A builder of heavy six-axis robots wants us to supply the drive for one main axis: a closed AC servo motor with its pinion fitted, a holding brake and a resolver. They need about 3,000 a year. Their crews also swap motors in customers' plants, so it has to arrive as one ready unit. Ratings are 3,015 W and 9 N m at 3,200 rpm. Normal accelerations reach 25 N m, and stops and collisions reach 50 N m. The brake has to hold 25 N m at the motor even when worn, and the arm may shift no more than 0.01° when the brake takes over. There's at least 100:1 of reduction after the pinion. For slow path work, keep cogging under 0.15 N m peak to peak.

The gearbox is fixed: a 95 H7 bore 15 mm deep, four M10 screws on a 200 mm circle, and a mesh for 22 straight teeth, module 1, 20°. The teeth run from 37 to 56 mm ahead of the mounting face, with oil right up to that face. Behind it we get 240 mm of length and a 195 mm square, and no more than 28 kg. The M10 screws must be reachable from behind with a long key. The robot's cable gland needs a 54 x 20 mm opening in one side, with two M4 screws 36 mm apart. Their controller gives us a 400 V inverter, 24 V for the brake and 7 V at 10 kHz for the resolver.

It works in still air up to 40 °C, with coolant and dust about, so aim for IP67 once it's mounted. A fitter must be able to turn the joint by hand from the back. We're a motor builder with our own machine shop, but we have nobody left who can lace windings by hand. Pressure castings of this breadth can't be more than about 20 mm deep.

---

**What the axis puts on the motor**

- Rated power: 9 N m x 335 rad/s = 3,015 W.
- The pinion's pitch radius is 11 mm. The tooth force is 9 / 0.011 / cos 20° = 871 N at rated torque and about 4,840 N at 50 N m.
- That force acts 46.5 mm ahead of the mounting face, so the front bearing belongs as close to the face as it can go.
- Oil presses from the front, coolant from outside, and the brake makes its own dust inside.

**Fitting motor, brake and resolver into 240 mm**

1. From front to back come the oil seal, front bearing, motor, brake and then the resolver, with the connectors round it. The resolver sits on the shaft's tail, where it can be set with only the cover off.
2. The rear bearing sits inside the brake's coil ring. A separate end plate would add its 15 mm width, 2.4 mm for a preload spring and about 6 mm of wall. The 217 mm body would then use the whole 240 mm. The price is a chain of three spigots between the bearings, all H7/j6.
3. The body is four pieces: flange, stator housing, rear housing and cover. The stator housing has one section from end to end, so it is extruded 6063-T6. Flange and rear housing are too deep for pressure casting, so they are A356, cast by gravity. The cover is 9.5 mm deep with its lip, within the 20 mm limit, so it is pressure-cast A380.
4. The section has four flats, 174 mm across, with screw ribs at their ends and a barrel of 86 mm radius between. An M10 head of 16 mm on the 200 mm circle clears the barrel by 100 - 8 - 86 = 6 mm, so a long key runs straight along the corner.

**A pinion smaller than its own shaft**

5. The shaft is 32 mm behind the teeth, and the tooth roots are 19.5 mm. If both were one piece, a 50 mm hob would need √(25² - 18.75²) = 16.5 mm to run out before the collar. That leaves a 19.5 mm neck with 14% of the collar's bending stiffness. The pinion is therefore separate, in 16MnCr5, with an 18 mm shank in the hollow 42CrMo4 shaft.
6. The shank is 0.03 mm tight over 28 mm of the nose. The pressure is about 120 MPa, which at a friction of 0.12 carries about 205 N m. Under the front bearing it is free, so it cannot swell the bearing's seat. A 6 mm spring pin secures it behind the bearing.
7. Tooth root stress at rated torque is 818 N / (19 x 1 x 0.33) = about 130 MPa. At 50 N m it is about 725 MPa, which is for stops and collisions only. The notch at the root, uneven contact and reversed bending come on top and have still to be worked out. If the teeth fall short, their steel or its treatment must change, because the mesh is fixed.
8. The front bearing is a 6207, because its 35 mm bore passes over the 32 mm nose. It carries 871 x 204 / 149 = 1,190 N at rated torque. With a catalogue rating of 25.5 kN that gives about 51,000 h at 3,200 rpm. It is fixed both ways, in a steel liner pressed 0.09 mm tight into the aluminium flange. The rear 6205 floats against a 100 N wave washer, since the housing grows more than the shaft.

**Torque without hand winding**

9. Twelve teeth each carry one machine-wound coil and face eight poles. A distributed winding would stand roughly 48 / 2 + 10 = 34 mm out of each end, half its coil span plus the bundle, against 13.4 mm here. The body would grow to about 258 mm, and the coils would need lacing.
10. The stator is 80 mm long with a 98 mm bore. At 9 N m the shear in the gap is 9 / (2π x 0.0483² x 0.08) = 7.7 kPa, which is modest for a motor without a fan.
11. Each coil has 32 turns of two 1.06 mm wires. I estimate 1.7 N m per ampere, so 5.3 A at rated torque, or 3.0 A/mm². The induced voltage is 1.7 x 335 / √3 = 329 V between lines, below the 400 V supply.
12. Twelve slots and eight poles cog every 15°. The magnets stand in two rows 7.5° apart, which cancels the first order. One rotor sheet serves both rows, because half of them are turned over.

**Keeping the stator tight in a hot housing**

13. The pack is shrunk in 0.25 mm tight. The housing outgrows it by 0.0018 mm per kelvin, so about 0.09 mm is left at 110 °C. The bore is eased round the first 18 mm of the pack so that the fit does not widen the flange's seat. A dog-point screw sets the pack's angle.

**A brake that holds when power goes**

14. Six springs press an armature on a lined disc. Each is squeezed 5.4 mm at 27.5 N/mm, which makes 890 N together. Torque is 2 x 0.35 x 890 x 0.0515 = 32 N m. With the gap worn from 0.2 to 0.5 mm it is 30 N m.
15. The disc slides on a square hub, 56 mm across flats, so it also passes over the 52 mm rear bearing at assembly. Its 0.12 mm of play lets the shaft rock 0.33°, and the armature's guides add 0.22°.

**Oil, coolant and lining dust**

16. A fluoroelastomer lip seal runs on the 32 mm nose, and an O-ring lies round the pilot. Two more O-rings seal the housing joints, and a sponge gasket squeezed from 3 to 2 mm seals the cover.
17. A moulded shield keeps lining dust off the winding. Its duct takes the stator's leads past the brake.

**Making**

- Laminations: stamped M400-50A with bonding varnish, baked into one stator pack and two rotor packs.
- Tooth insulators and dust shield: moulded PBT-GF30 V0.
- Shaft: turned, milled, hardened at the seal track and ground.
- Brake body and hub: turned and milled. Armature and pressure plate: laser-cut and ground.
- Balance plates and resolver clamp: laser-cut. The plates' bores are then turned for their press fit.
- Bought: bearings, seals, magnets, resolver, connectors, thermistors, clips and screws.

**Wiring**

- A ring board behind the winding joins the coils in star.
- Phase, brake, earth and thermistor wires end in one eight-pole connector, the resolver's in another. Both stand beside the resolver and face the gland's side.
- Three 140 °C thermistors lie on neighbouring coils, one per phase.

**Assembly**

1. Wind and varnish the stator, heat the housing to 200 °C and drop the pack in.
2. Build the rotor with pinion, magnets, brake hub and rear bearing, then balance it.
3. Press the rotor into the flange and its bearing, and fit clip and seal.
4. Guide this front end into the stator on a fixture, against the magnets' pull.
5. Fit the shield, then the brake, released with 24 V.
6. Fit rear housing, resolver and connectors. Zero the resolver, clamp it, and close the cover.

**Service**

- Four M5 screws free the cover. Behind it are the connectors, the resolver and two flats on the shaft, 10 mm apart, for turning by hand.
- Opening the brake for this also lets go of the arm, which can drop or whip the tool round. Each crew therefore gets a hold-to-run kit before its first motor: a 24 V, 2 A supply, a button that springs back, and a plug for the power connector with only the brake's contacts, 2 and 5, filled. The brake draws 29 / 24 = 1.2 A. The plug takes the place of the robot's own, which parts the motor from the inverter, and the brake closes when the button is let go. Kit, key and card are not in the model yet, and must be ready before the first delivery.
- The kit's T-handled key fits the flats from behind. A plain spanner would strike the connector brackets, which stand level with the shaft's end.
- A card in each motor's box tells the crew to lock off the robot's supply, wait until the inverter has discharged, and sling or prop the arm, all before they take off the cover or unbolt the motor. They first press the button with the key off the shaft, so that the arm settles, and only then fit the key and turn.
- Shims set the brake's gap once. It is a holding brake, and repeated emergency stops wear it.

**Check against the brief**

| Target | Verdict |
|---|---|
| 240 mm behind the face, 195 mm square | Met: 217 mm; 174.2 mm over the label |
| 28 kg | Met: at most 25 kg |
| Gearbox, gland and M10 access | Met: 95 h7 pilot, 14 mm long in the 15 mm bore; four holes on 200 mm; 22 teeth from 37 to 56 mm; 54 x 20 mm opening with M4 holes 36 mm apart; 6 mm free beside the M10 heads |
| 3,015 W, 9 N m at 3,200 rpm, 40 °C | Induced voltage fits; voltage under load and temperature to be tested |
| 25 N m accelerations | Root stress about 360 MPa without the notch; tooth endurance to be worked out, then tested |
| 50 N m peak | Press fit carries 205 N m by calculation; tooth strength at about 725 MPa, without the notch, to be worked out and tested. The inverter's 30 A x 1.7 = 51 N m before saturation: a field calculation must show whether it needs more current, and motor torque is to be tested |
| Brake 25 N m, worn | 30 N m calculated; lining friction to be tested |
| Arm shift 0.01° | 0.55° / 100 = 0.0055° from play; movement while the brake closes to be tested |
| Cogging 0.15 N m | Estimated 0.08 N m; to be tested |
| IP67 | To be tested |
| Turning by hand | Within reach, with the arm slung or propped, the cover off and the brake held open by the crew's kit, which has still to be drawn |
| One ready unit | Met: pinion, brake and resolver are all in the one assembly; the harness plugs in under the cover |
| 3,000 a year | Processes chosen for it; output to be tested |

The weak spots are the pinion's roots at peak torque, the spigot chain between the bearings, and a brake gap that cannot be reset without opening the motor. The chain's offset and tilt must be summed from its tolerances before release. A way to reset that gap from outside is missed, and the model has none: how adjusters could reach the three sleeves from behind, lock there and keep the lining dust in has still to be worked out.

design.py (build123d, millimetres) builds the pieces and their assembly, and ends with product, the parts list, where each made piece names the folder of its shop programs. Its other words: bodies: what moves as one, the first standing still; joins: how the copies of a body hold; joints: a tree, each at 0 in the pose drawn; after: joints that move first; stops: copies that meet at the end of a range; springs: their two ends; cables: drawn only; order: each copy with the way it comes from, and how far; show: about six seconds of the product at work; part_of: the larger machine; in_place: wound, tied or threaded where it sits; yearly: how many are made in a year; spec: the ratings, loads, sizes and flows of such a product; drives: what moves each axis; tolerances: datums, sizes and fits that matter, by piece. Part 1 of 2:

FILE: design.py
"""AC servo motor with pinion, holding brake and resolver, for a main axis of a heavy robot arm.

Pieces are built about the motor's axis: z runs back from the mounting face, +y is the side with the port.
"""
import math
from functools import cache

from build123d import *


# Body section: four flats between round ribs, on a barrel
FLATS = 174
HALF = FLATS / 2
RIB_SPAN, RIB_R = 104, 6
BARREL_R, ROOT_R = 86, 3
RIB_SCREW = (44.5, 79.5)
RELIEF = (36.5, 72.5)  # corner of the key room where a rib is cut away
RELIEF_R, RELIEF_EDGE_R = 7, 2.3
Z_HOUSING, Z_REAR, Z_LUG, Z_COVER, Z_EAR, Z_BACK = 20, 157, 166, 209, 213, 217
LEAD_IN, EDGE_BREAK = 0.5, 0.3

# Flange: pilot 95 h7 and four M10 on a 200 circle mate with the robot's gearbox
PILOT_D, PILOT_L = 95, 14
BOLT_CIRCLE, BOLT_HOLE = 200, 11
FLANGE_FLAT, FLANGE_SLOPE, FLANGE_CORNER_R, FLANGE_DRAFT, FLANGE_EDGE = 92, 13, 10, 1, 0.6
POCKET_W, POCKET_DEPTH = 19, 11
PILOT_RING, PILOT_GROOVE = (90, 3), (-6, -2)  # O-ring's bore and cord; its groove along z
SEAL_D, SEAL_W, Z_SEAL, SEAL_SHOULDER_D = 52, 7, -6.5, 48
Z_HUB_END, Z_RECESS, RECESS_R, RECESS_DRAFT = 26, 14, (46, 74), 5  # room for the coil ends

# Housing joints: H7/j6 spigots
FRONT_SPIGOT_D, Z_SPIGOT_END, REAR_SPIGOT_D, REAR_SPIGOT_L, SPIGOT_PLAY = 157, 28.5, 161, 10, 0.03
CORD, GROOVE_DEPTH, GROOVE_W, GROOVE_LAND = 2, 1.5, 3, 1.5
TIE_L, TIE_TAP, TIE_DRILL, LOCK_WASHER = 25, 18, 23, (8.1, 12.7, 2)
DOWEL_D, DOWEL_L, DOWEL_HOLE, DOWEL_DEPTH = 4, 12, 4.2, 7
CLEARANCE = {4: 4.5, 5: 5.5, 6: 6.6, 8: 9}
PITCH = {4: 0.7, 5: 0.8, 6: 1, 8: 1.25}
TAP_DRILL = {4: 3.3, 5: 4.2, 6: 5, 8: 6.8}

# Bearings as bore, outside, width: a fixed 6207 and a floating 6205
FRONT_BEARING, Z_FRONT_BEARING = (35, 72, 17), 0
REAR_BEARING, Z_REAR_BEARING = (25, 52, 15), 150
LINER_D, LINER_TIGHT, LINER_LIP_D, Z_LINER = 80, 0.09, 64, -4
LINER_SEAT = FRONT_BEARING[1] + 0.06  # pressing the liner in closes its bore by 0.06, to 72 H7
Z_COLLAR_FACE = Z_FRONT_BEARING + FRONT_BEARING[2]
Z_LINER_END = Z_COLLAR_FACE - 0.3
BEARING_SHIM = (79.8, 63, 1)  # DIN 988, 63 x 80 x 1
Z_BORE_CLIP = Z_COLLAR_FACE + BEARING_SHIM[2]
WAVE_ID, WAVE_T, WAVE_ROOM, WAVE_GAP = 44, 0.6, 2.4, 10  # an open ring that clings in its bore; the gap in degrees
WAVE_PRESS = 0.15  # drawn so far into bearing and seat; it stands 3.9 high when free
BORE_CLIP = dict(t=2.5, groove=83.5, slot=2.65, lug=8.5, b=7, hole=3, gap=10)  # DIN 472, 80 x 2.5
BEARING_CLIP = dict(t=1.5, groove=33, slot=1.6, lug=5.6, b=3.9, hole=2.5, wide=5, gap=4.9)  # DIN 471, 35 x 1.5
HUB_CLIP = dict(t=1.5, groove=28.6, slot=1.6, lug=5, b=3.5, hole=2, wide=4, gap=4.2)  # DIN 471, 30 x 1.5

MODULE, TEETH, PRESSURE_ANGLE, BACKLASH = 1, 22, 20, 0.05
Z_TIP, Z_NOSE, NOSE_D = -56, -37, 32
# The shank is tight only in the nose, and free under the front bearing
SHANK_D, SHANK_TIGHT, SHANK_FREE, Z_TIGHT_END, Z_SHANK, Z_SOCKET = 18, 0.03, 0.04, -7, 29, 30
PIN_D, PIN_L, Z_PIN = 6, 40, 22.5
PIN_WALL, PIN_TAPER, PIN_SLOT = 1.2, 1.3, 0.72  # spring pin ISO 8752, as fitted

# Stator: 12 teeth, one coil on each
SHEET, SHEETS, Z_STACK = 0.5, 160, 31
STACK = SHEET * SHEETS
Z_STACK_END = Z_STACK + STACK
SLOTS, STATOR_D, STATOR_BORE = 12, 160, 98
# The pack is shrunk in at 200 C. The housing outgrows it by 0.0018 a kelvin: 0.09 is left at 110 C, and holds over 1,000 N m
STATOR_TIGHT = 0.25
STATOR_FREE_D, Z_GRIP = 160.4, 49  # the bore is eased round the pack's front, so that the fit doesn't widen the flange's seat
TOOTH_W, SHOE_AT, YOKE_AT, SLOT_MOUTH = 15, 51, 69.5, 3.5
# A dog-point screw, sunk in a lower hollow, clocks the pack by its notch
DOG_SCREW_L, DOG_D, DOG_L, DOG_SUNK, DOG_PLAY, NOTCH_DEPTH = 8, 3.5, 2.5, 0.2, 0.3, 2.7  # ISO 4028, M5 x 8
DOG_ANGLE, Z_DOG = 315, Z_STACK + STACK / 2
TOOTH_ANGLES = [360 / SLOTS * (k + 0.5) for k in range(SLOTS)]
PAPER, LINER_OVER, LINER_FLAP = 0.25, 3, 4  # the slot liner stands out of both ends of the pack, and laps round the coils at the mouth
SEPARATOR_T, SEPARATOR_OVER = 0.38, 5
SADDLE_R, SADDLE_POCKET, INSULATOR_DRAFT = 1.5, (17, 4, 2.5), 0.75
SADDLE_T = LINER_OVER + SADDLE_R
CHEEK_T, CHEEK_H, CHEEK_W = 1.8, 14, (22.6, 33.6)
PEG_D, PEG_L, PEG_AT, PEG_HOLE, PEG_FOOT = 2.9, 4, 74.3, 3, (77, 6, 2)  # the foot's reach, width and thickness
# 32 turns of two 1.06 wires fill 58% of a coil's section, and leave the winding needle a lane of 3.7 to 4.8
WIRE_D = 1.14  # over the enamel
COIL_AT, COIL_BUILD = (SHOE_AT + PAPER, YOKE_AT - PAPER), (3.5, 8.9)  # at shoe and yoke; depth of the winding at each
COIL_CORE = TOOTH_W + 2 * PAPER
TAIL_D, TAIL_AT, TAIL_HOLE = 2 * WIRE_D, (66, 4.5), 2.6  # a tail is both wires side by side
BOARD_D, BOARD_BORE, BOARD_T = 154, 102, 2
Z_BOARD = Z_STACK_END + CHEEK_H
LEAD_WAY_AT, LEAD_CIRCLE_R = (0, -68), 4.4  # the three phase leads stand round a hole for the thermistors' pair
THERMISTOR, THERMISTOR_AT, SENSED_TEETH = (4, 9, 2), 57, (7, 8, 9)  # three neighbouring coils are one of each phase

# Dust shield between winding and brake, with the duct for the stator's leads
SHIELD_T, SHIELD_RIB_H, SHIELD_PLAY, SHIELD_GAP, SHIELD_COLLAR, SHIELD_LEAN = 2, 1.5, 0.3, 0.6, 4.5, 0.25
SHIELD_FLAT = 0.8  # a flat on the skirt keeps the gate's vestige off the housing's bore
SHIELD_ROOT_R, SHIELD_PEG_AT, SHIELD_PEG_HOLE = 0.6, (0, 70), 3.2
DUCT_D, DUCT_BORE, Z_DUCT_END, DUCT_HOLE, DUCT_LEAD_IN = (15.2, 11.6), (12.2, 8.8), 177, 13, 0.7  # diameters at its foot and at its end

# Rotor: 8 poles in two skewed rows
POLES, SKEW, AIR_GAP, BAND_T = 8, 7.5, 0.7, 0.3
MAGNET_TOP = STATOR_BORE / 2 - AIR_GAP - BAND_T
MAGNET_W, MAGNET_T, MAGNET_CROWN_R = 33, 5.5, 35  # the skew cancels the cogging's first order, and the magnets' width its second
CORE_FLAT = MAGNET_TOP - MAGNET_T
POLE_RIB_W, POLE_RIB_TOP = 1.6, 46.8
CORE_SEAT_D, CORE_TIGHT, CORE_KEY_W, CORE_KEY_DEPTH = 42, 0.05, 8, 3
BALANCE_D, BALANCE_T = 90, 3.04

# Spring-applied brake, 32 N m
BRAKE_D, Z_BRAKE, Z_BULKHEAD = 146, 148, 169
BRAKE_SPIGOT_D, BRAKE_SPIGOT_L, BRAKE_BORE = 66, 5, 40
BRAKE_COIL_R, BRAKE_COIL_DEPTH, BRAKE_LEAD_HOLE = (38, 57), 15, 5
BRAKE_CIRCLE_R, SLEEVE_ANGLES, BRAKE_SPRINGS = 65, (90, 210, 330), 6
SLEEVE_D, SLEEVE_L, GUIDE_PLAY, DISC_PLAY = 9, 11.4, 0.25, 0.12
GAP_SHIM = (10, 5.1, 0.5)  # DIN 988; picked once to set the air gap, since a holding brake wears only in emergency stops
ARMATURE_T, ARMATURE_BORE, PRESSURE_T = 6, 58, 4.6
DISC_D, DISC_T, LINING_BORE, LINING_T = 118, 1.9, 88, 1.9
Z_LINING = Z_BRAKE - SLEEVE_L - GAP_SHIM[2]
Z_ARMATURE = Z_LINING + DISC_T + 2 * LINING_T
BRAKE_STROKE = round(Z_BRAKE - Z_ARMATURE - ARMATURE_T, 2)
SPRING_D, SPRING_WIRE, SPRING_COILS, SPRING_FREE, SPRING_POCKET = 11, 1.8, 5, 21.6, (11.5, 16)
SPRING_L = SPRING_POCKET[1] + BRAKE_STROKE
BRAKE_TAP, BRAKE_DRILL, PLATE_SCREW_L, BRAKE_SCREW_L = 12, 16, 25, 16
HUB_SEAT_D, Z_HUB, HUB_L, HUB_NECK_D, HUB_FLATS, HUB_CORNER_D, HUB_NECK_L = 30, 118.5, 26, 44, 56, 70, 4.5
HUB_SQUARE_L = 12  # in front of its square the hub stays round, as a land for the dust shield's collar
HUB_NOSE_D, HUB_NOSE_L, HUB_CORNER_L = 50, 3.2, 1  # a cone that centres the disc, and a flat one that leads the corners in
KEY_W, KEY_H, KEY_L, KEY_IN_SHAFT, KEY_IN_HUB = 8, 7, 20, 4, 3.3  # DIN 6885 A
LEAD_WAY_W, BRAKE_LEAD_AT = 16, (-24, -42)

# Rear housing
REAR_DRAFT, CHAMBER_DRAFT, WALL, CAST_FILLET = 0.7, 2, 6.5, 2
REAR_INSET = (Z_COVER - Z_REAR) * math.tan(math.radians(REAR_DRAFT))
PORT_FACE, PORT_FACE_W, PORT_EDGE_W = 86.2, 72, 68  # the chamfers on its two ends stop short of its steps
Z_PORT, PORT, PORT_SCREW, PORT_CUT = 184.5, (54, 20), 18, 13  # the opening under the seal
PORT_TAP, PORT_DRILL, PORT_RIB_W, PORT_WALL = 6, 8.5, 10, 11  # blind holes for the gland's screws, and the rib behind them
BRAKE_ROOM_D, Z_FLOOR, Z_PAD, PAD_D = 151, 174, 176, 13
GROMMET = dict(hole=12, panel=3, bore=9, rim=15, lip=1.8)
EARTH_AT, EARTH_WAY = (26, -45), 195

# Resolver, size 21
RESOLVER_D, RESOLVER_RIM_D, RESOLVER_RIM_T, RESOLVER_ROTOR_D, RESOLVER_BORE = 52, 56, 3, 35, 16
Z_RESOLVER, Z_CLAMP, CLAMP_NIP = 175, 199, 0.2
BOSS_D, CLAMP_T, CLAMP_BORE, CLAMP_CIRCLE_R, CLAMP_ANGLES, CLAMP_TAP = 73, 1.52, 48, 32, (90, 210, 330), 12
NUT_THREAD, NUT_D, NUT_T, NUT_SLOT = 15, 25, 5, 4  # KM2, M15 x 1
TAB_WASHER = dict(t=1, ring=21, tips=28, tabs=11, tab=3.8, tongue_at=6)  # MB2
TONGUE_WAY_FLOOR = 5.8
RESOLVER_KEY, RESOLVER_KEY_IN, Z_RESOLVER_KEY = (12, 4, 4), (2.5, 1.8), 184  # DIN 6885 A, in line with the rotor sheets' keyway; depth in shaft and rotor
SPANNER_HOLE, SPANNER_AT = (3, 4), 21  # two holes to turn the stator by, inside the clamp ring
TAIL_END_D, TAIL_FLATS, Z_THREAD_END, Z_FLATS, Z_SHAFT_END = 12, 10, 206, 206.5, 211

# Connectors on their brackets, just under the rim, with 40 free in front of them for the harness's plugs
GAUGE, BEND_R = 2.28, 2.3
BRACKET_X, BRACKET_Y, BRACKET_W, BRACKET_FOOT, BRACKET_H, BRACKET_SCREW = 55.5, -17, 34, 23, 35, (8, 16)
PLUG, PLUG_Z, PLUG_BACK, PLUG_NOSE, PLUG_PLAY = (26, 13), 25, -14, 11, 0.4
CONTACTS, CONTACT_PITCH, BARB = (4, 2), 5.7, 0.8
BUNDLE_D, CABLE_TIE = 7.2, dict(w=2.5, t=1, head=(3.6, 5, 4.7))

# Cover, port seal and label
COVER_DRAFT, COVER_EDGE_R = 1.5, 1.2
PRY_AT, PRY = 28.5, (11, 2, 2)  # width, depth into the edge, height
GASKET_W, GASKET_T, GASKET_ROOM, COVER_LIP, LIP_PLAY, LID_TAP = 3, 3, 2, (2, 1.5), 0.7, 12
GASKET_PLAY = (0.5, 0.3)  # outside the gasket, at the groove's mouth and at its floor, which gives the wall its draft
PATCH_END, PATCH_TIP, FOIL, DISH_DEPTH = (14.5, 18.5), (17, 6), 0.38, 1.5  # place and radius of the ends and of the tips
LABEL, Z_LABEL, FILM = (33, 44), 112, 0.2

# Shaft steps between the seats
Z_NOSE_ROOT, COLLAR_D, HUB_SHOULDER_D, NECK_D = -5, 46, 35, 22
Z_COLLAR, Z_CORE_END = Z_STACK - BALANCE_T, 115.5
BEARING_TIGHT, SLIP, UNDERCUT = 0.01, 0.02, (2, 0.3)


def turn(point, angle):
    """The point (x, y), turned about the axis."""
    c, s = math.cos(math.radians(angle)), math.sin(math.radians(angle))
    return (point[0] * c - point[1] * s, point[0] * s + point[1] * c)


QUARTERS = (0, 90, 180, 270)
TIE_SCREWS = [turn((-RIB_SCREW[0], RIB_SCREW[1]), a) for a in QUARTERS]
LID_SCREWS = [turn(RIB_SCREW, a) for a in QUARTERS]
DOWEL_AT = LID_SCREWS[0]
BOLTS = [turn((BOLT_CIRCLE / 2, 0), a + 45) for a in QUARTERS]
BRAKE_SCREWS = [turn((BRAKE_CIRCLE_R, 0), a + 45) for a in QUARTERS]
SLEEVES = [turn((BRAKE_CIRCLE_R, 0), a) for a in SLEEVE_ANGLES]
SPRINGS = [turn((BRAKE_CIRCLE_R, 0), 360 / BRAKE_SPRINGS * k) for k in range(BRAKE_SPRINGS)]
CLAMP_SCREWS = [turn((CLAMP_CIRCLE_R, 0), a) for a in CLAMP_ANGLES]
BRACKET_SCREWS = [(x + side * BRACKET_SCREW[0], BRACKET_Y + BRACKET_SCREW[1]) for x in (-BRACKET_X, BRACKET_X) for side in (-1, 1)]
LEAD_PADS = {phase: tuple(Vector(LEAD_WAY_AT) + Vector(turn((LEAD_CIRCLE_R, 0), a)))[:2] for phase, a in zip("UVW", (330, 90, 210))}
TAILS = [turn((TAIL_AT[0], side * TAIL_AT[1]), a) for a in TOOTH_ANGLES for side in (-1, 1)]
UP = (Align.CENTER, Align.CENTER, Align.MIN)
DOWN = (Align.CENTER, Align.CENTER, Align.MAX)


def slope(angle):
    return math.tan(math.radians(angle))


def chamfered(steps):
    """Turns steps (diameter, z) or (diameter, z, chamfer) into the corners (radius, z) of a turned contour."""
    points, corners = [Vector(s[0] / 2, s[1]) for s in steps], []
    for k, (step, p) in enumerate(zip(steps, points)):
        if len(step) > 2:
            corners += [p + (q - p).normalized() * step[2] for q in (points[k - 1], points[(k + 1) % len(points)])]
        else:
            corners.append(p)
    return [(p.X, p.Y) for p in corners]


def half_section(steps):
    """The half section of a turned piece, in the XZ plane."""
    with BuildSketch(Plane.XZ) as section:
        with BuildLine():
            Polyline(chamfered(steps), close=True)
        make_face()
    return section.sketch


def bores(d, z0, z1, places):
    """Round bars from z0 to z1 at each place, to be cut out as holes."""
    return [Solid.make_cylinder(d / 2, z1 - z0, Plane((x, y, z0))) for x, y in places]


def tapped(size, z, way, tap, drill, places):
    """Blind tapped holes that go in from the face at z, along way (1 or -1), with their core holes."""
    return [bar for d, depth in ((size, tap), (TAP_DRILL[size], drill)) for bar in bores(d, *sorted((z, z + way * depth)), places)]


def ring_groove(d, z0):
    """Steps of an O-ring groove in a spigot of diameter d, from z0 toward +z."""
    floor = d - 2 * GROOVE_DEPTH
    return [(d - SPIGOT_PLAY, z0), (floor, z0), (floor, z0 + GROOVE_W), (d - SPIGOT_PLAY, z0 + GROOVE_W)]


@cache
def outline(inset=0.0, relieved=()):
    """The body's section, drawn in by inset; relieved cuts away the ribs of the tie screws (-1) or lid screws (1)."""
    with BuildSketch() as plan:
        Circle(BARREL_R - inset)
        for angle in (0, 90):
            RectangleRounded(RIB_SPAN - 2 * inset, FLATS - 2 * inset, RIB_R - inset, rotation=angle)
        room = 4 * RELIEF_R
        for side in relieved:
            with PolarLocations(0, 4):
                with Locations((side * (RELIEF[0] + room / 2), RELIEF[1] + room / 2)):
                    RectangleRounded(room + 2 * inset, room + 2 * inset, RELIEF_R + inset, mode=Mode.SUBTRACT)
        fillet(plan.vertices().filter_by(lambda v: abs(math.hypot(v.X, v.Y) - BARREL_R + inset) < 0.01), ROOT_R + inset)
        if relieved:
            for corner in ((RELIEF[0] - inset, HALF - inset), (RIB_SPAN / 2 - inset, RELIEF[1] - inset)):
                fillet(plan.vertices().filter_by(lambda v: math.dist(sorted((abs(v.X), abs(v.Y))), corner) < 0.01), RELIEF_EDGE_R - inset)
    return plan.sketch


@cache
def chamber_outline(inset=0.0):
    """The mouth of the connection chamber, which follows the outside one wall in, drawn in by inset."""
    depth = REAR_INSET + WALL + inset
    with BuildSketch() as plan:
        Circle(BARREL_R - depth)
        for angle in (0, 90):
            Rectangle(2 * RIB_SCREW[0] - 9, FLATS - 2 * depth, rotation=angle)
        with Locations(*TIE_SCREWS, *LID_SCREWS):
            Circle(RELIEF_R + 0.5 + depth, mode=Mode.SUBTRACT)
        fillet(plan.vertices(), 5 - inset)
    return plan.sketch


def level(sketch, z, down=False):
    """A sketch's face at height z, looking along +z or down."""
    face = (Pos(0, 0, z) * sketch).face()
    return face if (face.normal_at().Z < 0) == down else -face


def end_edges(piece):
    """The edges of a piece's front and rear face."""
    levels = piece.edges().group_by(Axis.Z)
    return levels[0] + levels[-1]


# ---------------------------------------------------------------- housing pieces

Z_FRONT_GROOVE = Z_HOUSING + GROOVE_LAND
PILOT_STEPS = [(PILOT_D - SLIP, -PILOT_L, 1), (PILOT_D - SLIP, PILOT_GROOVE[0], EDGE_BREAK), (PILOT_RING[0], PILOT_GROOVE[0]),
               (PILOT_RING[0], PILOT_GROOVE[1]), (PILOT_D - SLIP, PILOT_GROOVE[1], EDGE_BREAK), (PILOT_D - SLIP, 0)]
FRONT_SPIGOT_STEPS = [(FRONT_SPIGOT_D - SPIGOT_PLAY, Z_HOUSING), *ring_groove(FRONT_SPIGOT_D, Z_FRONT_GROOVE),
                      (FRONT_SPIGOT_D - SPIGOT_PLAY, Z_SPIGOT_END, LEAD_IN)]
FLANGE_BORE_STEPS = [(LINER_D, Z_HUB_END, 1), (LINER_D, Z_LINER), (SEAL_SHOULDER_D, Z_LINER), (SEAL_SHOULDER_D, Z_SEAL),
                     (SEAL_D, Z_SEAL), (SEAL_D, -PILOT_L, LEAD_IN)]


def flange_outline():
    """Four flats whose ends fall toward the round bolt ears."""
    corner = (HALF + FLANGE_FLAT / 2 * slope(FLANGE_SLOPE)) / (1 + slope(FLANGE_SLOPE))
    with BuildSketch() as plan:
        Polygon(*[turn(p, a) for a in QUARTERS for p in ((corner, corner), (FLANGE_FLAT / 2, HALF), (-FLANGE_FLAT / 2, HALF))], align=None)
        fillet(plan.vertices().filter_by(lambda v: abs(abs(v.X) - abs(v.Y)) < 0.01), FLANGE_CORNER_R)
    return plan.sketch


def coil_recess(stock=0.0):
    """The cast ring recess in the flange's back that takes the coil ends, and the room over the hub, with stock on hub and spigot."""
    z_hub, top = Z_HUB_END + stock, Z_SPIGOT_END + stock
    inner, outer = RECESS_R[0] - (z_hub - Z_RECESS) * slope(RECESS_DRAFT), RECESS_R[1] + (top - Z_RECESS) * slope(RECESS_DRAFT)
    with BuildPart() as recess:
        with BuildSketch(Plane.XZ) as section:
            Polygon((RECESS_R[0], Z_RECESS), (RECESS_R[1], Z_RECESS), (outer, top), (0, top), (0, z_hub), (inner, z_hub), align=None)
            fillet(section.vertices().group_by(Axis.Y)[0], 3)
        revolve(axis=Axis.Z)
    return recess.part


def head_pockets(width):
    """Pockets for the tie screws' heads, open to the edge."""
    with BuildSketch() as plan:
        with PolarLocations(0, 4):
            with Locations((TIE_SCREWS[0][0], TIE_SCREWS[0][1] + POCKET_W / 2)):
                SlotCenterToCenter(POCKET_W, width, rotation=90)
    return plan.sketch


def make_flange():
    with BuildPart() as flange:
        extrude(level(flange_outline(), Z_HOUSING, down=True), amount=Z_HOUSING, taper=FLANGE_DRAFT)
        chamfer(end_edges(flange), FLANGE_EDGE)
        revolve(half_section([(0, -PILOT_L), *PILOT_STEPS, *FRONT_SPIGOT_STEPS, (0, Z_SPIGOT_END)]), Axis.Z)
        revolve(half_section([(0, Z_HUB_END), (LINER_D + 2, Z_HUB_END), (LINER_D, Z_HUB_END - 1), *FLANGE_BORE_STEPS[1:-1],
                              (SEAL_D, LEAD_IN - PILOT_L), (SEAL_D + 2 * LEAD_IN, -PILOT_L), (0, -PILOT_L)]), Axis.Z, mode=Mode.SUBTRACT)
        add(bores(BORE_CLIP["groove"], Z_BORE_CLIP, Z_BORE_CLIP + BORE_CLIP["slot"], [(0, 0)]), mode=Mode.SUBTRACT)
        add(coil_recess(), mode=Mode.SUBTRACT)
        extrude(head_pockets(POCKET_W), amount=POCKET_DEPTH, mode=Mode.SUBTRACT)
        chamfer(flange.edges(Select.NEW).filter_by_position(Axis.Z, FLANGE_EDGE, Z_HOUSING), EDGE_BREAK)
        extrude(head_pockets(POCKET_W + 2 * EDGE_BREAK), amount=2 * EDGE_BREAK, taper=45, mode=Mode.SUBTRACT)
        add(bores(BOLT_HOLE, 0, Z_HOUSING, BOLTS), mode=Mode.SUBTRACT)
        chamfer(flange.edges().filter_by(GeomType.CIRCLE).filter_by(lambda e: abs(2 * e.radius - BOLT_HOLE) < 0.01), EDGE_BREAK)
        add(bores(CLEARANCE[8], 0, Z_HOUSING, TIE_SCREWS), mode=Mode.SUBTRACT)
        add(bores(DOWEL_HOLE, Z_HOUSING - DOWEL_DEPTH, Z_HOUSING, [DOWEL_AT]), mode=Mode.SUBTRACT)
    return flange.part


EASED_STEPS = [(STATOR_D, Z_GRIP), (STATOR_FREE_D, Z_GRIP - 1), (STATOR_FREE_D, Z_STACK)]
HOUSING_BORE_STEPS = [(REAR_SPIGOT_D + 1.2, Z_REAR), (REAR_SPIGOT_D, Z_REAR - 1.2), (REAR_SPIGOT_D, Z_STACK_END + 4), (STATOR_D, Z_STACK_END + 2),
                      *EASED_STEPS, (FRONT_SPIGOT_D, Z_STACK), (FRONT_SPIGOT_D, Z_HOUSING + 1.2), (FRONT_SPIGOT_D + 1.2, Z_HOUSING)]
DOG_PLANE = Plane((*turn((BARREL_R, 0), DOG_ANGLE), Z_DOG), x_dir=(0, 0, 1), z_dir=(*turn((1, 0), DOG_ANGLE), 0))  # on the barrel, looking outward


def make_stator_housing():
    with BuildPart() as housing:
        extrude(level(outline(), Z_HOUSING), amount=Z_REAR - Z_HOUSING)
        chamfer(end_edges(housing), EDGE_BREAK)
        revolve(half_section([(0, Z_REAR), *HOUSING_BORE_STEPS, (0, Z_HOUSING)]), Axis.Z, mode=Mode.SUBTRACT)
        for z, way in ((Z_HOUSING, 1), (Z_REAR, -1)):
            add(tapped(8, z, way, TIE_TAP, TIE_DRILL, TIE_SCREWS), mode=Mode.SUBTRACT)
            add(bores(DOWEL_D, *sorted((z, z + way * DOWEL_DEPTH)), [DOWEL_AT]), mode=Mode.SUBTRACT)
        with Locations(DOG_PLANE):
            Hole(5 / 2, DOG_SCREW_L)
    return housing.part


Z_REAR_SPIGOT = Z_REAR - REAR_SPIGOT_L
Z_REAR_GROOVE = Z_REAR - GROOVE_LAND - GROOVE_W
Z_BOSS = Z_CLAMP - CLAMP_NIP
Z_RIM = Z_CLAMP - RESOLVER_RIM_T
REAR_SPIGOT_STEPS = [(REAR_SPIGOT_D - SPIGOT_PLAY - 2, Z_REAR_SPIGOT), (REAR_SPIGOT_D - SPIGOT_PLAY, Z_REAR_SPIGOT + 1),
                     *ring_groove(REAR_SPIGOT_D, Z_REAR_GROOVE), (REAR_SPIGOT_D - SPIGOT_PLAY, Z_REAR)]
REAR_BORE_STEPS = [(BRAKE_ROOM_D + 1, Z_REAR_SPIGOT), (BRAKE_ROOM_D, Z_REAR_SPIGOT + LEAD_IN), (BRAKE_ROOM_D, Z_BULKHEAD), (BRAKE_SPIGOT_D, Z_BULKHEAD, LEAD_IN),
                   (BRAKE_SPIGOT_D, Z_BULKHEAD + BRAKE_SPIGOT_L + 0.5), (RESOLVER_D, Z_BULKHEAD + BRAKE_SPIGOT_L + 0.5)]
RIM_SEAT_STEPS = [(RESOLVER_D, Z_RIM, LEAD_IN), (RESOLVER_RIM_D + 0.4, Z_RIM), (RESOLVER_RIM_D + 0.4, Z_BOSS)]
PADS = [*BRAKE_SCREWS, *BRACKET_SCREWS, EARTH_AT]


def rim_chamfer(inset, relieved, z, way):
    """What the edge break takes off the body's section on a face at z, which looks along way (1 or -1)."""
    depth = 2 * EDGE_BREAK
    with BuildPart() as waste:
        with Locations((0, 0, z - way * depth / 2)):
            Cylinder(FLATS, depth)
        extrude(level(outline(inset - EDGE_BREAK, relieved), z - way * depth, down=way < 0), amount=depth, taper=45, mode=Mode.SUBTRACT)
    return waste.part


@cache
def rear_shell(stock=0.0):
    """The rear housing's drafted outside, with stock on both ends: full ribs as far as the lugs, then cut away for the key."""
    with BuildPart() as shell:
        extrude(level(outline(-stock * slope(REAR_DRAFT)), Z_REAR - stock), amount=Z_LUG - Z_REAR + stock, taper=REAR_DRAFT)
        add(rim_chamfer((Z_LUG - Z_REAR) * slope(REAR_DRAFT), (), Z_LUG, 1), mode=Mode.SUBTRACT)
        extrude(level(outline(-stock * slope(REAR_DRAFT), (-1,)), Z_REAR - stock), amount=Z_COVER - Z_REAR + 2 * stock, taper=REAR_DRAFT)
    return shell.part


@cache
def chamber(stock=0.0):
    """The connection chamber as it is cast, with stock on the faces of its rim, boss and pads."""
    top = Z_COVER + stock
    with BuildPart() as room:
        extrude(level(chamber_outline(-stock * slope(CHAMBER_DRAFT)), top, down=True), amount=top - Z_FLOOR, taper=CHAMBER_DRAFT)
        with Locations((0, 0, Z_FLOOR)):
            Cone(BOSS_D / 2 + (Z_BOSS - Z_FLOOR) * slope(CHAMBER_DRAFT), BOSS_D / 2 - stock * slope(CHAMBER_DRAFT),
                 Z_BOSS + stock - Z_FLOOR, align=UP, mode=Mode.SUBTRACT)
        fillet(room.edges().group_by(Axis.Z)[0], CAST_FILLET)
        rib_h = Z_PORT + PORT_SCREW + 4 - Z_FLOOR
        spread = 2 * rib_h * slope(CHAMBER_DRAFT)
        with BuildSketch(Plane.XY.offset(Z_FLOOR)):
            with Locations((0, PORT_FACE)):
                RectangleRounded(PORT_RIB_W + spread, 2 * PORT_WALL + spread, 3)
        extrude(amount=rib_h, taper=CHAMBER_DRAFT, mode=Mode.SUBTRACT)
        with Locations(*[(x, y, Z_FLOOR) for x, y in PADS]):
            Cone(PAD_D / 2 + (Z_PAD - Z_FLOOR) * slope(25), PAD_D / 2 - stock * slope(25), Z_PAD + stock - Z_FLOOR, align=UP, mode=Mode.SUBTRACT)
    return room.part


def make_rear_housing():
    port_plane = Plane((0, PORT_FACE, Z_PORT), x_dir=(1, 0, 0), z_dir=(0, 1, 0))
    with BuildPart() as rear:
        add(rear_shell())
        add([rim_chamfer(0, (), Z_REAR, -1), rim_chamfer(REAR_INSET, (-1,), Z_COVER, 1)], mode=Mode.SUBTRACT)
        add(chamber(), mode=Mode.SUBTRACT)
        revolve(half_section([(0, Z_REAR_SPIGOT), *REAR_SPIGOT_STEPS, (0, Z_REAR)]), Axis.Z)
        revolve(half_section([(0, Z_REAR_SPIGOT), *REAR_BORE_STEPS, *RIM_SEAT_STEPS, (0, Z_BOSS)]), Axis.Z, mode=Mode.SUBTRACT)
        with BuildSketch(port_plane):  # the milled face for the robot's cable gland, between two bevelled steps
            Rectangle(PORT_FACE_W, 2 * (Z_COVER - Z_REAR))
        extrude(amount=2, taper=-45, mode=Mode.SUBTRACT)
        with BuildSketch(Plane.YZ):
            with Locations((PORT_FACE, Z_REAR), (PORT_FACE, Z_COVER)):
                Polygon((-EDGE_BREAK, 0), (1, -EDGE_BREAK - 1), (1, EDGE_BREAK + 1), align=None)
        extrude(amount=PORT_EDGE_W / 2, both=True, mode=Mode.SUBTRACT)
        with BuildSketch(port_plane):
            SlotOverall(*PORT)
        extrude(amount=-PORT_CUT, mode=Mode.SUBTRACT)
        with Locations(port_plane):
            with Locations((0, -PORT_SCREW), (0, PORT_SCREW)):
                Hole(4 / 2, PORT_TAP)
                Hole(TAP_DRILL[4] / 2, PORT_DRILL)
        add(bores(CLEARANCE[8], Z_REAR, Z_LUG, TIE_SCREWS) + bores(DOWEL_HOLE, Z_REAR, Z_REAR + DOWEL_DEPTH, [DOWEL_AT]), mode=Mode.SUBTRACT)
        for d, places in ((CLEARANCE[6], BRAKE_SCREWS), (4, BRACKET_SCREWS), (5, [EARTH_AT]), (GROMMET["hole"], [BRAKE_LEAD_AT])):
            add(bores(d, Z_BULKHEAD, Z_PAD, places), mode=Mode.SUBTRACT)
        add(bores(GROMMET["rim"] + 1, Z_BULKHEAD, Z_FLOOR - GROMMET["panel"], [BRAKE_LEAD_AT]), mode=Mode.SUBTRACT)
        with Locations(Location((*LEAD_WAY_AT, Z_BULKHEAD), (180, 0, 0))):
            CounterSinkHole(DUCT_HOLE / 2, DUCT_HOLE / 2 + DUCT_LEAD_IN, Z_PAD - Z_BULKHEAD, counter_sink_angle=90)
        add(tapped(5, Z_COVER, -1, LID_TAP, LID_TAP + 4, LID_SCREWS), mode=Mode.SUBTRACT)
        add(tapped(4, Z_BOSS, -1, CLAMP_TAP, CLAMP_TAP + 4, CLAMP_SCREWS), mode=Mode.SUBTRACT)
    return rear.part


@cache
def cover_skin():
    """The cover's outside: a slab with four low screw ears, under a crown with a rounded edge."""
    ear = Z_EAR - Z_COVER
    with BuildPart() as skin:
        extrude(level(outline(REAR_INSET, (-1,)), Z_COVER), amount=ear, taper=COVER_DRAFT)
        extrude(level(outline(REAR_INSET + ear * slope(COVER_DRAFT), (-1, 1)), Z_EAR), amount=Z_BACK - Z_EAR, taper=COVER_DRAFT)
        fillet(skin.edges().group_by(Axis.Z)[-1], COVER_EDGE_R)
    return skin.part


def make_cover():
    lip_w, lip_h = COVER_LIP
    z_seat = Z_COVER + GASKET_ROOM
    with BuildPart() as cover:
        add(cover_skin())
        loft([level(chamber_outline(-GASKET_W - play), z) for play, z in zip(GASKET_PLAY, (Z_COVER, z_seat))], ruled=True, mode=Mode.SUBTRACT)
        loft([level(chamber_outline(LIP_PLAY + 0.3), Z_COVER - lip_h), level(chamber_outline(LIP_PLAY), z_seat)], ruled=True)  # the lip that keeps the gasket
        extrude(level(chamber_outline(LIP_PLAY + lip_w), Z_COVER - lip_h), amount=Z_EAR - Z_COVER + lip_h, taper=5, mode=Mode.SUBTRACT)
        fillet(cover.faces().filter_by(Axis.Z).filter_by(lambda f: abs(f.center().Z - Z_EAR) < 0.01).sort_by(SortBy.AREA)[-1].edges(), 1.5)
        with BuildSketch(Plane.XY.offset(Z_COVER)):  # pry notches
            with PolarLocations(0, 4):
                with Locations((-PRY_AT, HALF - REAR_INSET)):
                    RectangleRounded(PRY[0], 2 * PRY[1], 1)
        extrude(amount=PRY[2], taper=5, mode=Mode.SUBTRACT)
        add(bores(CLEARANCE[5], Z_COVER, Z_EAR, LID_SCREWS), mode=Mode.SUBTRACT)
    return cover.part


def make_cover_gasket():
    with BuildPart() as gasket:
        with BuildSketch():
            add(chamber_outline(-GASKET_W - 0.1))
            add(chamber_outline(), mode=Mode.SUBTRACT)
        extrude(amount=GASKET_T)
    return gasket.part


def patch_outline(extra=0.0):
    """An oval with a tip over each screw hole of the port."""
    (x, big), (y, small) = PATCH_END, PATCH_TIP
    normal = math.degrees(math.atan2(y, -x) - math.acos((big - small) / math.hypot(x, y)))
    ends, tips = Vector(x, 0) + Vector(turn((big + extra, 0), normal)), Vector(0, y) + Vector(turn((small + extra, 0), normal))
    with BuildSketch() as plan:
        with BuildLine():
            ThreePointArc((ends.X, -ends.Y), (x + big + extra, 0), ends)
            Line(ends, tips)
            ThreePointArc(tips, (0, y + small + extra), (-tips.X, tips.Y))
            Line((-tips.X, tips.Y), (-ends.X, ends.Y))
            ThreePointArc((-ends.X, ends.Y), (-x - big - extra, 0), -ends)
            Line(-ends, -tips)
            ThreePointArc(-tips, (0, -y - small - extra), (tips.X, -tips.Y))
            Line((tips.X, -tips.Y), (ends.X, -ends.Y))
        make_face()
    return plan.sketch


def dished(plan, height):
    """A block on the plan, with a shallow dish under it that sinks into the port."""
    with BuildPart() as block:
        extrude(level(plan, 0), amount=height)
        with BuildSketch(Plane.XY.rotated((180, 0, 0))):
            SlotOverall(PORT[0] - 1, PORT[1] - 1)
        extrude(amount=DISH_DEPTH, taper=75)
        fillet(block.edges().group_by(Axis.Z)[0], 8)
    return block.part


def make_port_seal():
    with BuildPart() as seal:
        add(dished(patch_outline(), FOIL))
        with Locations((0, 0, FOIL)):
            add(dished(patch_outline(1), FOIL), mode=Mode.SUBTRACT)
    return seal.part


def make_label():
    with BuildPart() as label:
        with BuildSketch():
            RectangleRounded(*LABEL, 1)
        extrude(amount=FILM)
    return label.part


def make_bearing_liner():
    seat, outer = LINER_SEAT, LINER_D + LINER_TIGHT
    with BuildPart() as liner:
        revolve(half_section([(LINER_LIP_D, Z_LINER), (outer, Z_LINER, 1), (outer, Z_LINER_END, LEAD_IN), (seat, Z_LINER_END, 1),
                              (seat, Z_FRONT_BEARING), (LINER_LIP_D, Z_FRONT_BEARING)]), Axis.Z)
    return liner.part


# ---------------------------------------------------------------- rotor pieces

Z_HUB_CLIP = Z_HUB + HUB_L
Z_KEY = Z_HUB + HUB_L / 2
Z_NECK = Z_REAR_BEARING + REAR_BEARING[2] + 1
THREAD_RELIEF = (13.4, 2.5)
FRONT_SEAT, CORE_SEAT, HUB_SEAT = FRONT_BEARING[0] + BEARING_TIGHT, CORE_SEAT_D + CORE_TIGHT, HUB_SEAT_D - SLIP
REAR_SEAT, RESOLVER_SEAT = REAR_BEARING[0] + BEARING_TIGHT, RESOLVER_BORE - SLIP
SHAFT_FRONT_STEPS = [(NOSE_D, Z_NOSE, 1), (NOSE_D, Z_NOSE_ROOT), (FRONT_SEAT, Z_NOSE_ROOT, LEAD_IN), (FRONT_SEAT, Z_COLLAR_FACE),
                     (COLLAR_D, Z_COLLAR_FACE, LEAD_IN)]
SHAFT_REAR_STEPS = [(COLLAR_D, Z_COLLAR), (CORE_SEAT, Z_COLLAR), (CORE_SEAT, Z_CORE_END, 1), (HUB_SHOULDER_D, Z_CORE_END), (HUB_SHOULDER_D, Z_HUB),
                    (HUB_SEAT, Z_HUB), (HUB_SEAT, Z_REAR_BEARING, 0.3), (REAR_SEAT, Z_REAR_BEARING), (REAR_SEAT, Z_NECK, LEAD_IN), (NECK_D, Z_NECK),
                    (NECK_D, Z_RESOLVER), (RESOLVER_SEAT, Z_RESOLVER), (RESOLVER_SEAT, Z_CLAMP - THREAD_RELIEF[1]), (NUT_THREAD, Z_CLAMP - THREAD_RELIEF[1]),
                    (NUT_THREAD, Z_THREAD_END, 0.8), (TAIL_END_D, Z_THREAD_END), (TAIL_END_D, Z_SHAFT_END, LEAD_IN)]


def undercut(d, z, way):
    """The grinding wheel's run-out on a seat of diameter d, at the shoulder z, as (floor, from, to)."""
    return (round(d) - 2 * UNDERCUT[1], *sorted((z, z + way * UNDERCUT[0])))


SHAFT_FRONT_GROOVES = [undercut(NOSE_D, Z_NOSE_ROOT, -1), (BEARING_CLIP["groove"], Z_FRONT_BEARING - BEARING_CLIP["slot"], Z_FRONT_BEARING),
                       undercut(FRONT_SEAT, Z_COLLAR_FACE, -1)]
SHAFT_REAR_GROOVES = [undercut(HUB_SEAT, Z_HUB, 1), (HUB_CLIP["groove"], Z_HUB_CLIP, Z_HUB_CLIP + HUB_CLIP["slot"]), undercut(REAR_SEAT, Z_REAR_BEARING, 1),
                      undercut(RESOLVER_SEAT, Z_RESOLVER, 1), (THREAD_RELIEF[0], Z_CLAMP - THREAD_RELIEF[1], Z_CLAMP)]
Z_CORE_KEYWAY = Z_STACK - CORE_KEY_W / 2  # where the round end of the sheets' keyway stops


def make_shaft():
    with BuildPart() as shaft:
        revolve(half_section([(0, Z_SOCKET), (SHANK_D, Z_SOCKET), (SHANK_D, Z_NOSE, LEAD_IN), *SHAFT_FRONT_STEPS, *SHAFT_REAR_STEPS, (0, Z_SHAFT_END)]), Axis.Z)
        for floor, z0, z1 in SHAFT_FRONT_GROOVES + SHAFT_REAR_GROOVES:
            revolve(half_section([(floor, z0), (2 * COLLAR_D, z0), (2 * COLLAR_D, z1), (floor, z1)]), Axis.Z, mode=Mode.SUBTRACT)
        with BuildSketch(Plane.YZ.offset(CORE_SEAT_D / 2 - CORE_KEY_DEPTH)):  # keyway for the rotor sheets, open to the rear
            with Locations((0, (Z_CORE_KEYWAY + Z_HUB + CORE_KEY_W) / 2)):
                SlotOverall(Z_HUB + CORE_KEY_W - Z_CORE_KEYWAY, CORE_KEY_W, rotation=90)
        extrude(amount=2 * CORE_KEY_DEPTH, mode=Mode.SUBTRACT)
        with BuildSketch(Plane.YZ.offset(HUB_SEAT_D / 2 - KEY_IN_SHAFT)):
            with Locations((0, Z_KEY)):
                SlotOverall(KEY_L, KEY_W, rotation=90)
        extrude(amount=KEY_H, mode=Mode.SUBTRACT)
        with BuildSketch(Plane.YZ.offset(RESOLVER_BORE / 2 - RESOLVER_KEY_IN[0])):
            with Locations((0, Z_RESOLVER_KEY)):
                SlotOverall(*RESOLVER_KEY[:2], rotation=90)
        extrude(amount=RESOLVER_KEY[2], mode=Mode.SUBTRACT)
        with BuildSketch(Plane.YZ.offset(TONGUE_WAY_FLOOR)):  # way for the tab washer's tongue, open to the rear
            with Locations((0, (Z_CLAMP + Z_SHAFT_END) / 2)):
                SlotCenterToCenter(Z_SHAFT_END - Z_CLAMP, NUT_SLOT, rotation=90)
        extrude(amount=NUT_SLOT, mode=Mode.SUBTRACT)
        with Locations((0, 0, Z_PIN)):
            Cylinder(PIN_D / 2, 2 * COLLAR_D, rotation=(0, 90, 0), mode=Mode.SUBTRACT)
        with Locations(*[(side * (TAIL_FLATS + TAIL_END_D) / 2, 0, Z_FLATS) for side in (-1, 1)]):  # flats for the hand turning tool
            Box(TAIL_END_D, TAIL_END_D, Z_SHAFT_END - Z_FLATS, align=UP, mode=Mode.SUBTRACT)
    return shaft.part


PINION_D = MODULE * (TEETH + 2)
SHANK_GROOVES = [undercut(SHANK_D, Z_NOSE, 1), undercut(SHANK_D, Z_TIGHT_END, 1)]


def pinion_outline():
    """Involute teeth, one of them on +x."""
    pitch_r, root_r, tip_r = MODULE * TEETH / 2, MODULE * (TEETH / 2 - 1.25), PINION_D / 2
    base_r = pitch_r * math.cos(math.radians(PRESSURE_ANGLE))

    def involute(r):
        a = math.acos(base_r / r)
        return math.degrees(math.tan(a) - a)

    half = math.degrees((math.pi * MODULE / 2 - BACKLASH) / 2 / pitch_r) + involute(pitch_r)
    radii = [base_r + (tip_r - base_r) * (k / 4) ** 1.5 for k in range(5)]
    with BuildSketch() as plan:
        with BuildLine():
            for at in (360 / TEETH * k for k in range(TEETH)):
                for side in (-1, 1):
                    flank = [turn((r, 0), at + side * (half - involute(r))) for r in radii]
                    Line(turn((root_r, 0), at + side * half), flank[0])
                    Spline(flank)
                RadiusArc(turn((tip_r, 0), at - half + involute(tip_r)), turn((tip_r, 0), at + half - involute(tip_r)), -tip_r)
                RadiusArc(turn((root_r, 0), at + half), turn((root_r, 0), at + 360 / TEETH - half), -root_r)
        make_face()
    return plan.sketch


def make_pinion():
    (floor, _, z_tight), (_, _, z_free) = SHANK_GROOVES
    tight, free = SHANK_D + SHANK_TIGHT, SHANK_D - SHANK_FREE
    with BuildPart() as pinion:
        extrude(level(pinion_outline(), Z_TIP), amount=Z_NOSE - Z_TIP)
        revolve(half_section([(PINION_D - 2 * LEAD_IN, Z_TIP), (PINION_D + 1, Z_TIP), (PINION_D + 1, Z_TIP + LEAD_IN + 0.5)]), Axis.Z, mode=Mode.SUBTRACT)
        revolve(half_section([(0, Z_NOSE), (floor, Z_NOSE), (floor, z_tight), (tight, z_tight), (tight, Z_TIGHT_END), (floor, Z_TIGHT_END),
                              (floor, z_free), (free, z_free), (free, Z_SHANK, 1), (0, Z_SHANK)]), Axis.Z)
        with Locations((0, 0, Z_PIN)):
            Cylinder(PIN_D / 2, PINION_D, rotation=(0, 90, 0), mode=Mode.SUBTRACT)
    return pinion.part


def rotor_sheet_corners():
    """An octagon with a rib between each two magnets; the poles stand half the skew off the key."""
    x = (CORE_FLAT - POLE_RIB_W / 2 * math.sin(math.pi / POLES)) / math.cos(math.pi / POLES)
    rib = [(x, -POLE_RIB_W / 2), (POLE_RIB_TOP, -POLE_RIB_W / 2), (POLE_RIB_TOP, POLE_RIB_W / 2), (x, POLE_RIB_W / 2)]
    return [turn(p, 360 / POLES * (k + 0.5) + SKEW / 2) for k in range(POLES) for p in rib]


CORE_TAB = (CORE_SEAT_D / 2 - CORE_KEY_DEPTH + 0.5, CORE_KEY_W - 0.2)  # tip of the sheet's own key, and its width


def rotor_sheet_outline():
    with BuildSketch() as plan:
        Circle(CORE_SEAT_D / 2)
        with Locations((CORE_TAB[0], 0)):
            Rectangle(2 * CORE_KEY_DEPTH, CORE_TAB[1], align=(Align.MIN, Align.CENTER), mode=Mode.SUBTRACT)
        fillet(plan.vertices().group_by(Axis.X)[0], 1.5)
    return plan.sketch


def make_rotor_lamination():
    with BuildPart() as sheet:
        with BuildSketch():
            Polygon(*rotor_sheet_corners(), align=None)
            add(rotor_sheet_outline(), mode=Mode.SUBTRACT)
        extrude(amount=SHEET)
    return sheet.part


def make_balance_plate():
    with BuildPart() as plate:
        revolve(half_section([(CORE_SEAT_D, 0, LEAD_IN), (BALANCE_D, 0), (BALANCE_D, BALANCE_T), (CORE_SEAT_D, BALANCE_T)]), Axis.Z)
    return plate.part


def make_magnet():
    with BuildPart() as magnet:
        with BuildSketch():
            with Locations((CORE_FLAT, 0)):
                Rectangle(2 * MAGNET_T, MAGNET_W, align=(Align.MIN, Align.CENTER))
            with Locations((MAGNET_TOP - MAGNET_CROWN_R, 0)):
                Circle(MAGNET_CROWN_R, mode=Mode.INTERSECT)
        extrude(amount=STACK / 2)
    return magnet.part


def tube(outer, inner, length):
    with BuildPart() as ring:
        Cylinder(outer / 2, length, align=UP)
        Cylinder(inner / 2, length, align=UP, mode=Mode.SUBTRACT)
    return ring.part


def make_magnet_band():
    return tube(2 * (MAGNET_TOP + BAND_T), 2 * MAGNET_TOP, STACK)


# ---------------------------------------------------------------- stator pieces

def slot_corners(inset=0.0):
    """A winding slot whose middle lies on +x, from one lip of its mouth round to the other, drawn in by inset."""
    lean, flank, shoe, yoke = 180 / SLOTS, TOOTH_W / 2 + inset, SHOE_AT + inset, YOKE_AT - inset
    lip = shoe * slope(lean) - SLOT_MOUTH / 2 / math.cos(math.radians(lean))
    side = [turn(p, -lean) for p in ((shoe, lip), (shoe, flank), (yoke, flank))]
    return [*side, (yoke / math.cos(math.radians(lean)), 0), *[(x, -y) for x, y in reversed(side)]]


def make_stator_lamination():
    with BuildPart() as sheet:
        with BuildSketch():
            Circle((STATOR_D + STATOR_TIGHT) / 2)
            Circle(STATOR_BORE / 2, mode=Mode.SUBTRACT)
            with PolarLocations(0, SLOTS):
                Polygon((STATOR_BORE / 2 - 1, -SLOT_MOUTH / 2), *slot_corners(), (STATOR_BORE / 2 - 1, SLOT_MOUTH / 2), align=None, mode=Mode.SUBTRACT)
            with PolarLocations(STATOR_D / 2, 1, DOG_ANGLE):  # notch for the dog screw
                RectangleRounded(2 * NOTCH_DEPTH, DOG_D + DOG_PLAY, 0.4, mode=Mode.SUBTRACT)
            with PolarLocations(PEG_AT, SLOTS, TOOTH_ANGLES[0]):  # for the stacking pins, and then for the insulators' pegs
                Circle(PEG_HOLE / 2, mode=Mode.SUBTRACT)
        extrude(amount=SHEET)
    return sheet.part


COIL_RISE = math.degrees(math.atan2(COIL_BUILD[1] - COIL_BUILD[0], COIL_AT[1] - COIL_AT[0]))


def coil_flank(x, off):
    """In a slot whose middle lies on +x: the point that stands off the lower coil's free flank, at x along its tooth."""
    y = COIL_CORE / 2 + COIL_BUILD[0] + (x - COIL_AT[0]) * slope(COIL_RISE) + off / math.cos(math.radians(COIL_RISE))
    return turn((x, y), -180 / SLOTS)


def both_sides(points):
    """The points, and then their mirror images across x on the way back."""
    return [*points, *[(x, -y) for x, y in reversed(points)]]

def make_slot_liner():
    def skin(inset):
        flap = [coil_flank(x, PAPER - inset) for x in (COIL_AT[0] + LINER_FLAP, SHOE_AT + inset)]
        return [*flap, *slot_corners(inset)[1:-1], *both_sides(flap)[2:]]

    with BuildPart() as liner:
        with BuildSketch(Plane.XY.offset(-LINER_OVER)):
            Polygon(*skin(0), *reversed(skin(PAPER)), align=None)
        extrude(amount=STACK + 2 * LINER_OVER)
    return liner.part


def make_phase_separator():
    """A channel in the needle's lane: its legs part the two coils, and its back is caught behind the lips and shuts the slot's mouth."""
    def skin(inset):
        return both_sides([coil_flank(x, PAPER + inset) for x in (COIL_AT[1] - PAPER, COIL_AT[0] + inset)])

    with BuildPart() as channel:
        with BuildSketch(Plane.XY.offset(-SEPARATOR_OVER)):
            Polygon(*reversed(skin(0)), *skin(SEPARATOR_T), align=None)
        extrude(amount=STACK + 2 * SEPARATOR_OVER)
    return channel.part


def make_tooth_insulator():
    """Caps one end of a tooth that points along +x: a saddle between two cheeks, which back the slot liners' ends, and a peg in the yoke."""
    middle, (reach, foot_w, foot_t) = (SHOE_AT + YOKE_AT) / 2, PEG_FOOT
    with BuildPart() as cap:
        with BuildSketch(Plane.YZ.offset(middle)) as saddle:
            Rectangle(TOOTH_W, SADDLE_T, align=(Align.CENTER, Align.MIN))
            fillet(saddle.vertices().group_by(Axis.Y)[-1], SADDLE_R)
        extrude(amount=(YOKE_AT - SHOE_AT + CHEEK_T) / 2, both=True)
        for x, width in zip((SHOE_AT - CHEEK_T / 2, YOKE_AT + CHEEK_T / 2), CHEEK_W):
            with BuildSketch():
                with Locations((x, 0)):
                    RectangleRounded(CHEEK_T, width, 0.5)
            extrude(amount=CHEEK_H, taper=INSULATOR_DRAFT)
        with BuildSketch():
            with Locations((reach, 0)):
                RectangleRounded(reach - YOKE_AT - CHEEK_T / 4, foot_w, 0.5, align=(Align.MAX, Align.CENTER))
        extrude(amount=foot_t, taper=INSULATOR_DRAFT)
        with Locations((PEG_AT, 0, 0)):
            Cone(PEG_D / 2 - 0.1, PEG_D / 2, PEG_L, align=DOWN)
        with BuildSketch():
            with Locations((middle, -TOOTH_W / 5), (middle, TOOTH_W / 5)):
                RectangleRounded(*SADDLE_POCKET[:2], 1)
        extrude(amount=SADDLE_POCKET[2], taper=2 * INSULATOR_DRAFT, mode=Mode.SUBTRACT)
    return cap.part


def make_coil():
    """The winding on a tooth that points along +x, deeper toward the yoke, with its two tails."""
    length, corner = STACK + 2 * SADDLE_T, SADDLE_R
    with BuildPart() as coil:
        for x, build in zip(COIL_AT, COIL_BUILD):
            with BuildSketch(Plane.YZ.offset(x)):
                with Locations((0, STACK / 2)):
                    RectangleRounded(COIL_CORE + 2 * build, length + 2 * build, corner + build)
        loft(ruled=True)
        with BuildSketch(Plane.YZ):
            with Locations((0, STACK / 2)):
                RectangleRounded(COIL_CORE, length, corner)
        extrude(amount=STATOR_D / 2, mode=Mode.SUBTRACT)
        add(bores(TAIL_D, STACK + 2 * SADDLE_T, STACK + CHEEK_H + BOARD_T + 1, [(TAIL_AT[0], side * TAIL_AT[1]) for side in (-1, 1)]))
    return coil.part


def make_phase_board():
    with BuildPart() as board:
        add(tube(BOARD_D, BOARD_BORE, BOARD_T))
        add(bores(TAIL_HOLE, 0, BOARD_T, [*TAILS, *LEAD_PADS.values(), LEAD_WAY_AT]), mode=Mode.SUBTRACT)
        add(bores(SHIELD_PEG_HOLE, 0, BOARD_T, [SHIELD_PEG_AT]), mode=Mode.SUBTRACT)
    return board.part


def make_thermistor():
    with BuildPart() as bead:
        Box(*THERMISTOR, align=UP)
        fillet(bead.edges().group_by(Axis.Z)[-1], 0.6)
    return bead.part


Z_SHIELD = Z_BOARD + BOARD_T + SHIELD_RIB_H
SHIELD_D, SKIRT_H = REAR_SPIGOT_D - SHIELD_PLAY, Z_REAR_SPIGOT - SHIELD_PLAY - Z_SHIELD
SHIELD_BORE = HUB_CORNER_D + 2 * SHIELD_GAP  # it passes over the rear bearing and the hub's square


def on_duct(diameters, z0):
    """A cone along the lead duct, from z0 in the shield to the duct's end."""
    return Solid.make_cone(diameters[0] / 2, diameters[1] / 2, Z_DUCT_END - Z_SHIELD - z0, Plane((*LEAD_WAY_AT, z0)))


def skirt_outline(inset=0.0):
    """The shield's rim with its flat beside the duct, drawn in by inset."""
    with BuildSketch() as plan:
        Circle(SHIELD_D / 2 - inset)
        with Locations((0, SHIELD_FLAT + inset - SHIELD_D / 2)):
            Rectangle(SHIELD_D, SHIELD_D, align=(Align.CENTER, Align.MAX), mode=Mode.SUBTRACT)
    return plan.sketch


def make_dust_shield():
    """A dish with its front on z = 0. Two ribs stand on the phase board and shut its solder side in, a collar runs close round the
    hub's land, the skirt reaches back to the rear housing's spigot, and the duct takes the leads past the brake and through the bulkhead."""
    wall, lean, draft = 2 * SHIELD_T, 2 * SHIELD_LEAN, math.degrees(math.atan2(SHIELD_LEAN, SKIRT_H))
    with BuildPart() as shield:
        extrude(level(skirt_outline(), 0), amount=SKIRT_H, taper=draft)
        extrude(level(skirt_outline(SHIELD_T - SHIELD_LEAN), SKIRT_H, down=True), amount=SKIRT_H - SHIELD_T, taper=draft, mode=Mode.SUBTRACT)
        fillet(shield.edges().group_by(Axis.Z)[1], SHIELD_ROOT_R)
        Cone((SHIELD_BORE + wall - lean) / 2, (SHIELD_BORE + wall) / 2, SHIELD_COLLAR, align=DOWN)
        with Locations((0, 0, SHIELD_T)):
            Cone((SHIELD_BORE + SHIELD_LEAN) / 2, SHIELD_BORE / 2, SHIELD_COLLAR + SHIELD_T, align=DOWN, mode=Mode.SUBTRACT)
        for d in (BOARD_BORE, BOARD_D - wall):
            revolve(half_section([(d, 0), (d + lean, -SHIELD_RIB_H), (d + wall - lean, -SHIELD_RIB_H), (d + wall, 0)]), Axis.Z)
        with Locations((*SHIELD_PEG_AT, 0)):
            Cone(PEG_D / 2 - 0.1, PEG_D / 2, PEG_L, align=DOWN)
        add(on_duct(DUCT_D, SHIELD_T))
        circles = shield.edges().filter_by(GeomType.CIRCLE).filter_by_position(Axis.Z, 0, SHIELD_T)
        fillet([e for e in circles if 2 * e.radius < BOARD_D + 1 and abs(2 * e.radius - SHIELD_BORE) > 1], SHIELD_ROOT_R)
        chamfer(shield.edges().group_by(Axis.Z)[-1], DUCT_LEAD_IN)
        add(on_duct(DUCT_BORE, 0), mode=Mode.SUBTRACT)
    return shield.part


# ---------------------------------------------------------------- brake pieces

def rim_slots(width, places):
    """Slots that run from each place straight out through the brake's rim."""
    with BuildSketch() as slots:
        for x, y in places:
            angle = math.degrees(math.atan2(y, x))
            with Locations(turn((math.hypot(x, y) + width, 0), angle)):
                SlotCenterToCenter(2 * width, width, rotation=angle)
    return slots.sketch


Z_WAVE_SEAT = Z_REAR_BEARING + REAR_BEARING[2] + WAVE_ROOM
Z_BRAKE_END = Z_BULKHEAD + BRAKE_SPIGOT_L
FLOATING_SEAT = REAR_BEARING[1] + SLIP


def make_brake_body():
    spigot = BRAKE_SPIGOT_D - SPIGOT_PLAY
    with BuildPart() as body:
        revolve(half_section([(FLOATING_SEAT, Z_BRAKE, 1), (BRAKE_D, Z_BRAKE, LEAD_IN), (BRAKE_D, Z_BULKHEAD, LEAD_IN), (spigot, Z_BULKHEAD),
                              (spigot, Z_BRAKE_END, LEAD_IN), (BRAKE_BORE, Z_BRAKE_END), (BRAKE_BORE, Z_WAVE_SEAT), (FLOATING_SEAT, Z_WAVE_SEAT)]), Axis.Z)
        with Locations((0, 0, Z_BRAKE)):
            add(tube(2 * BRAKE_COIL_R[1], 2 * BRAKE_COIL_R[0], BRAKE_COIL_DEPTH), mode=Mode.SUBTRACT)
        add(bores(SPRING_POCKET[0], Z_BRAKE, Z_BRAKE + SPRING_POCKET[1], SPRINGS), mode=Mode.SUBTRACT)
        add(bores(BRAKE_LEAD_HOLE, Z_BRAKE, Z_BULKHEAD, [BRAKE_LEAD_AT]), mode=Mode.SUBTRACT)
        add(tapped(5, Z_BRAKE, 1, BRAKE_TAP, BRAKE_DRILL, SLEEVES), mode=Mode.SUBTRACT)
        add(tapped(6, Z_BULKHEAD, -1, BRAKE_TAP, BRAKE_DRILL, BRAKE_SCREWS), mode=Mode.SUBTRACT)
        extrude(rim_slots(LEAD_WAY_W, [LEAD_WAY_AT]), amount=Z_BULKHEAD, mode=Mode.SUBTRACT)
    return body.part
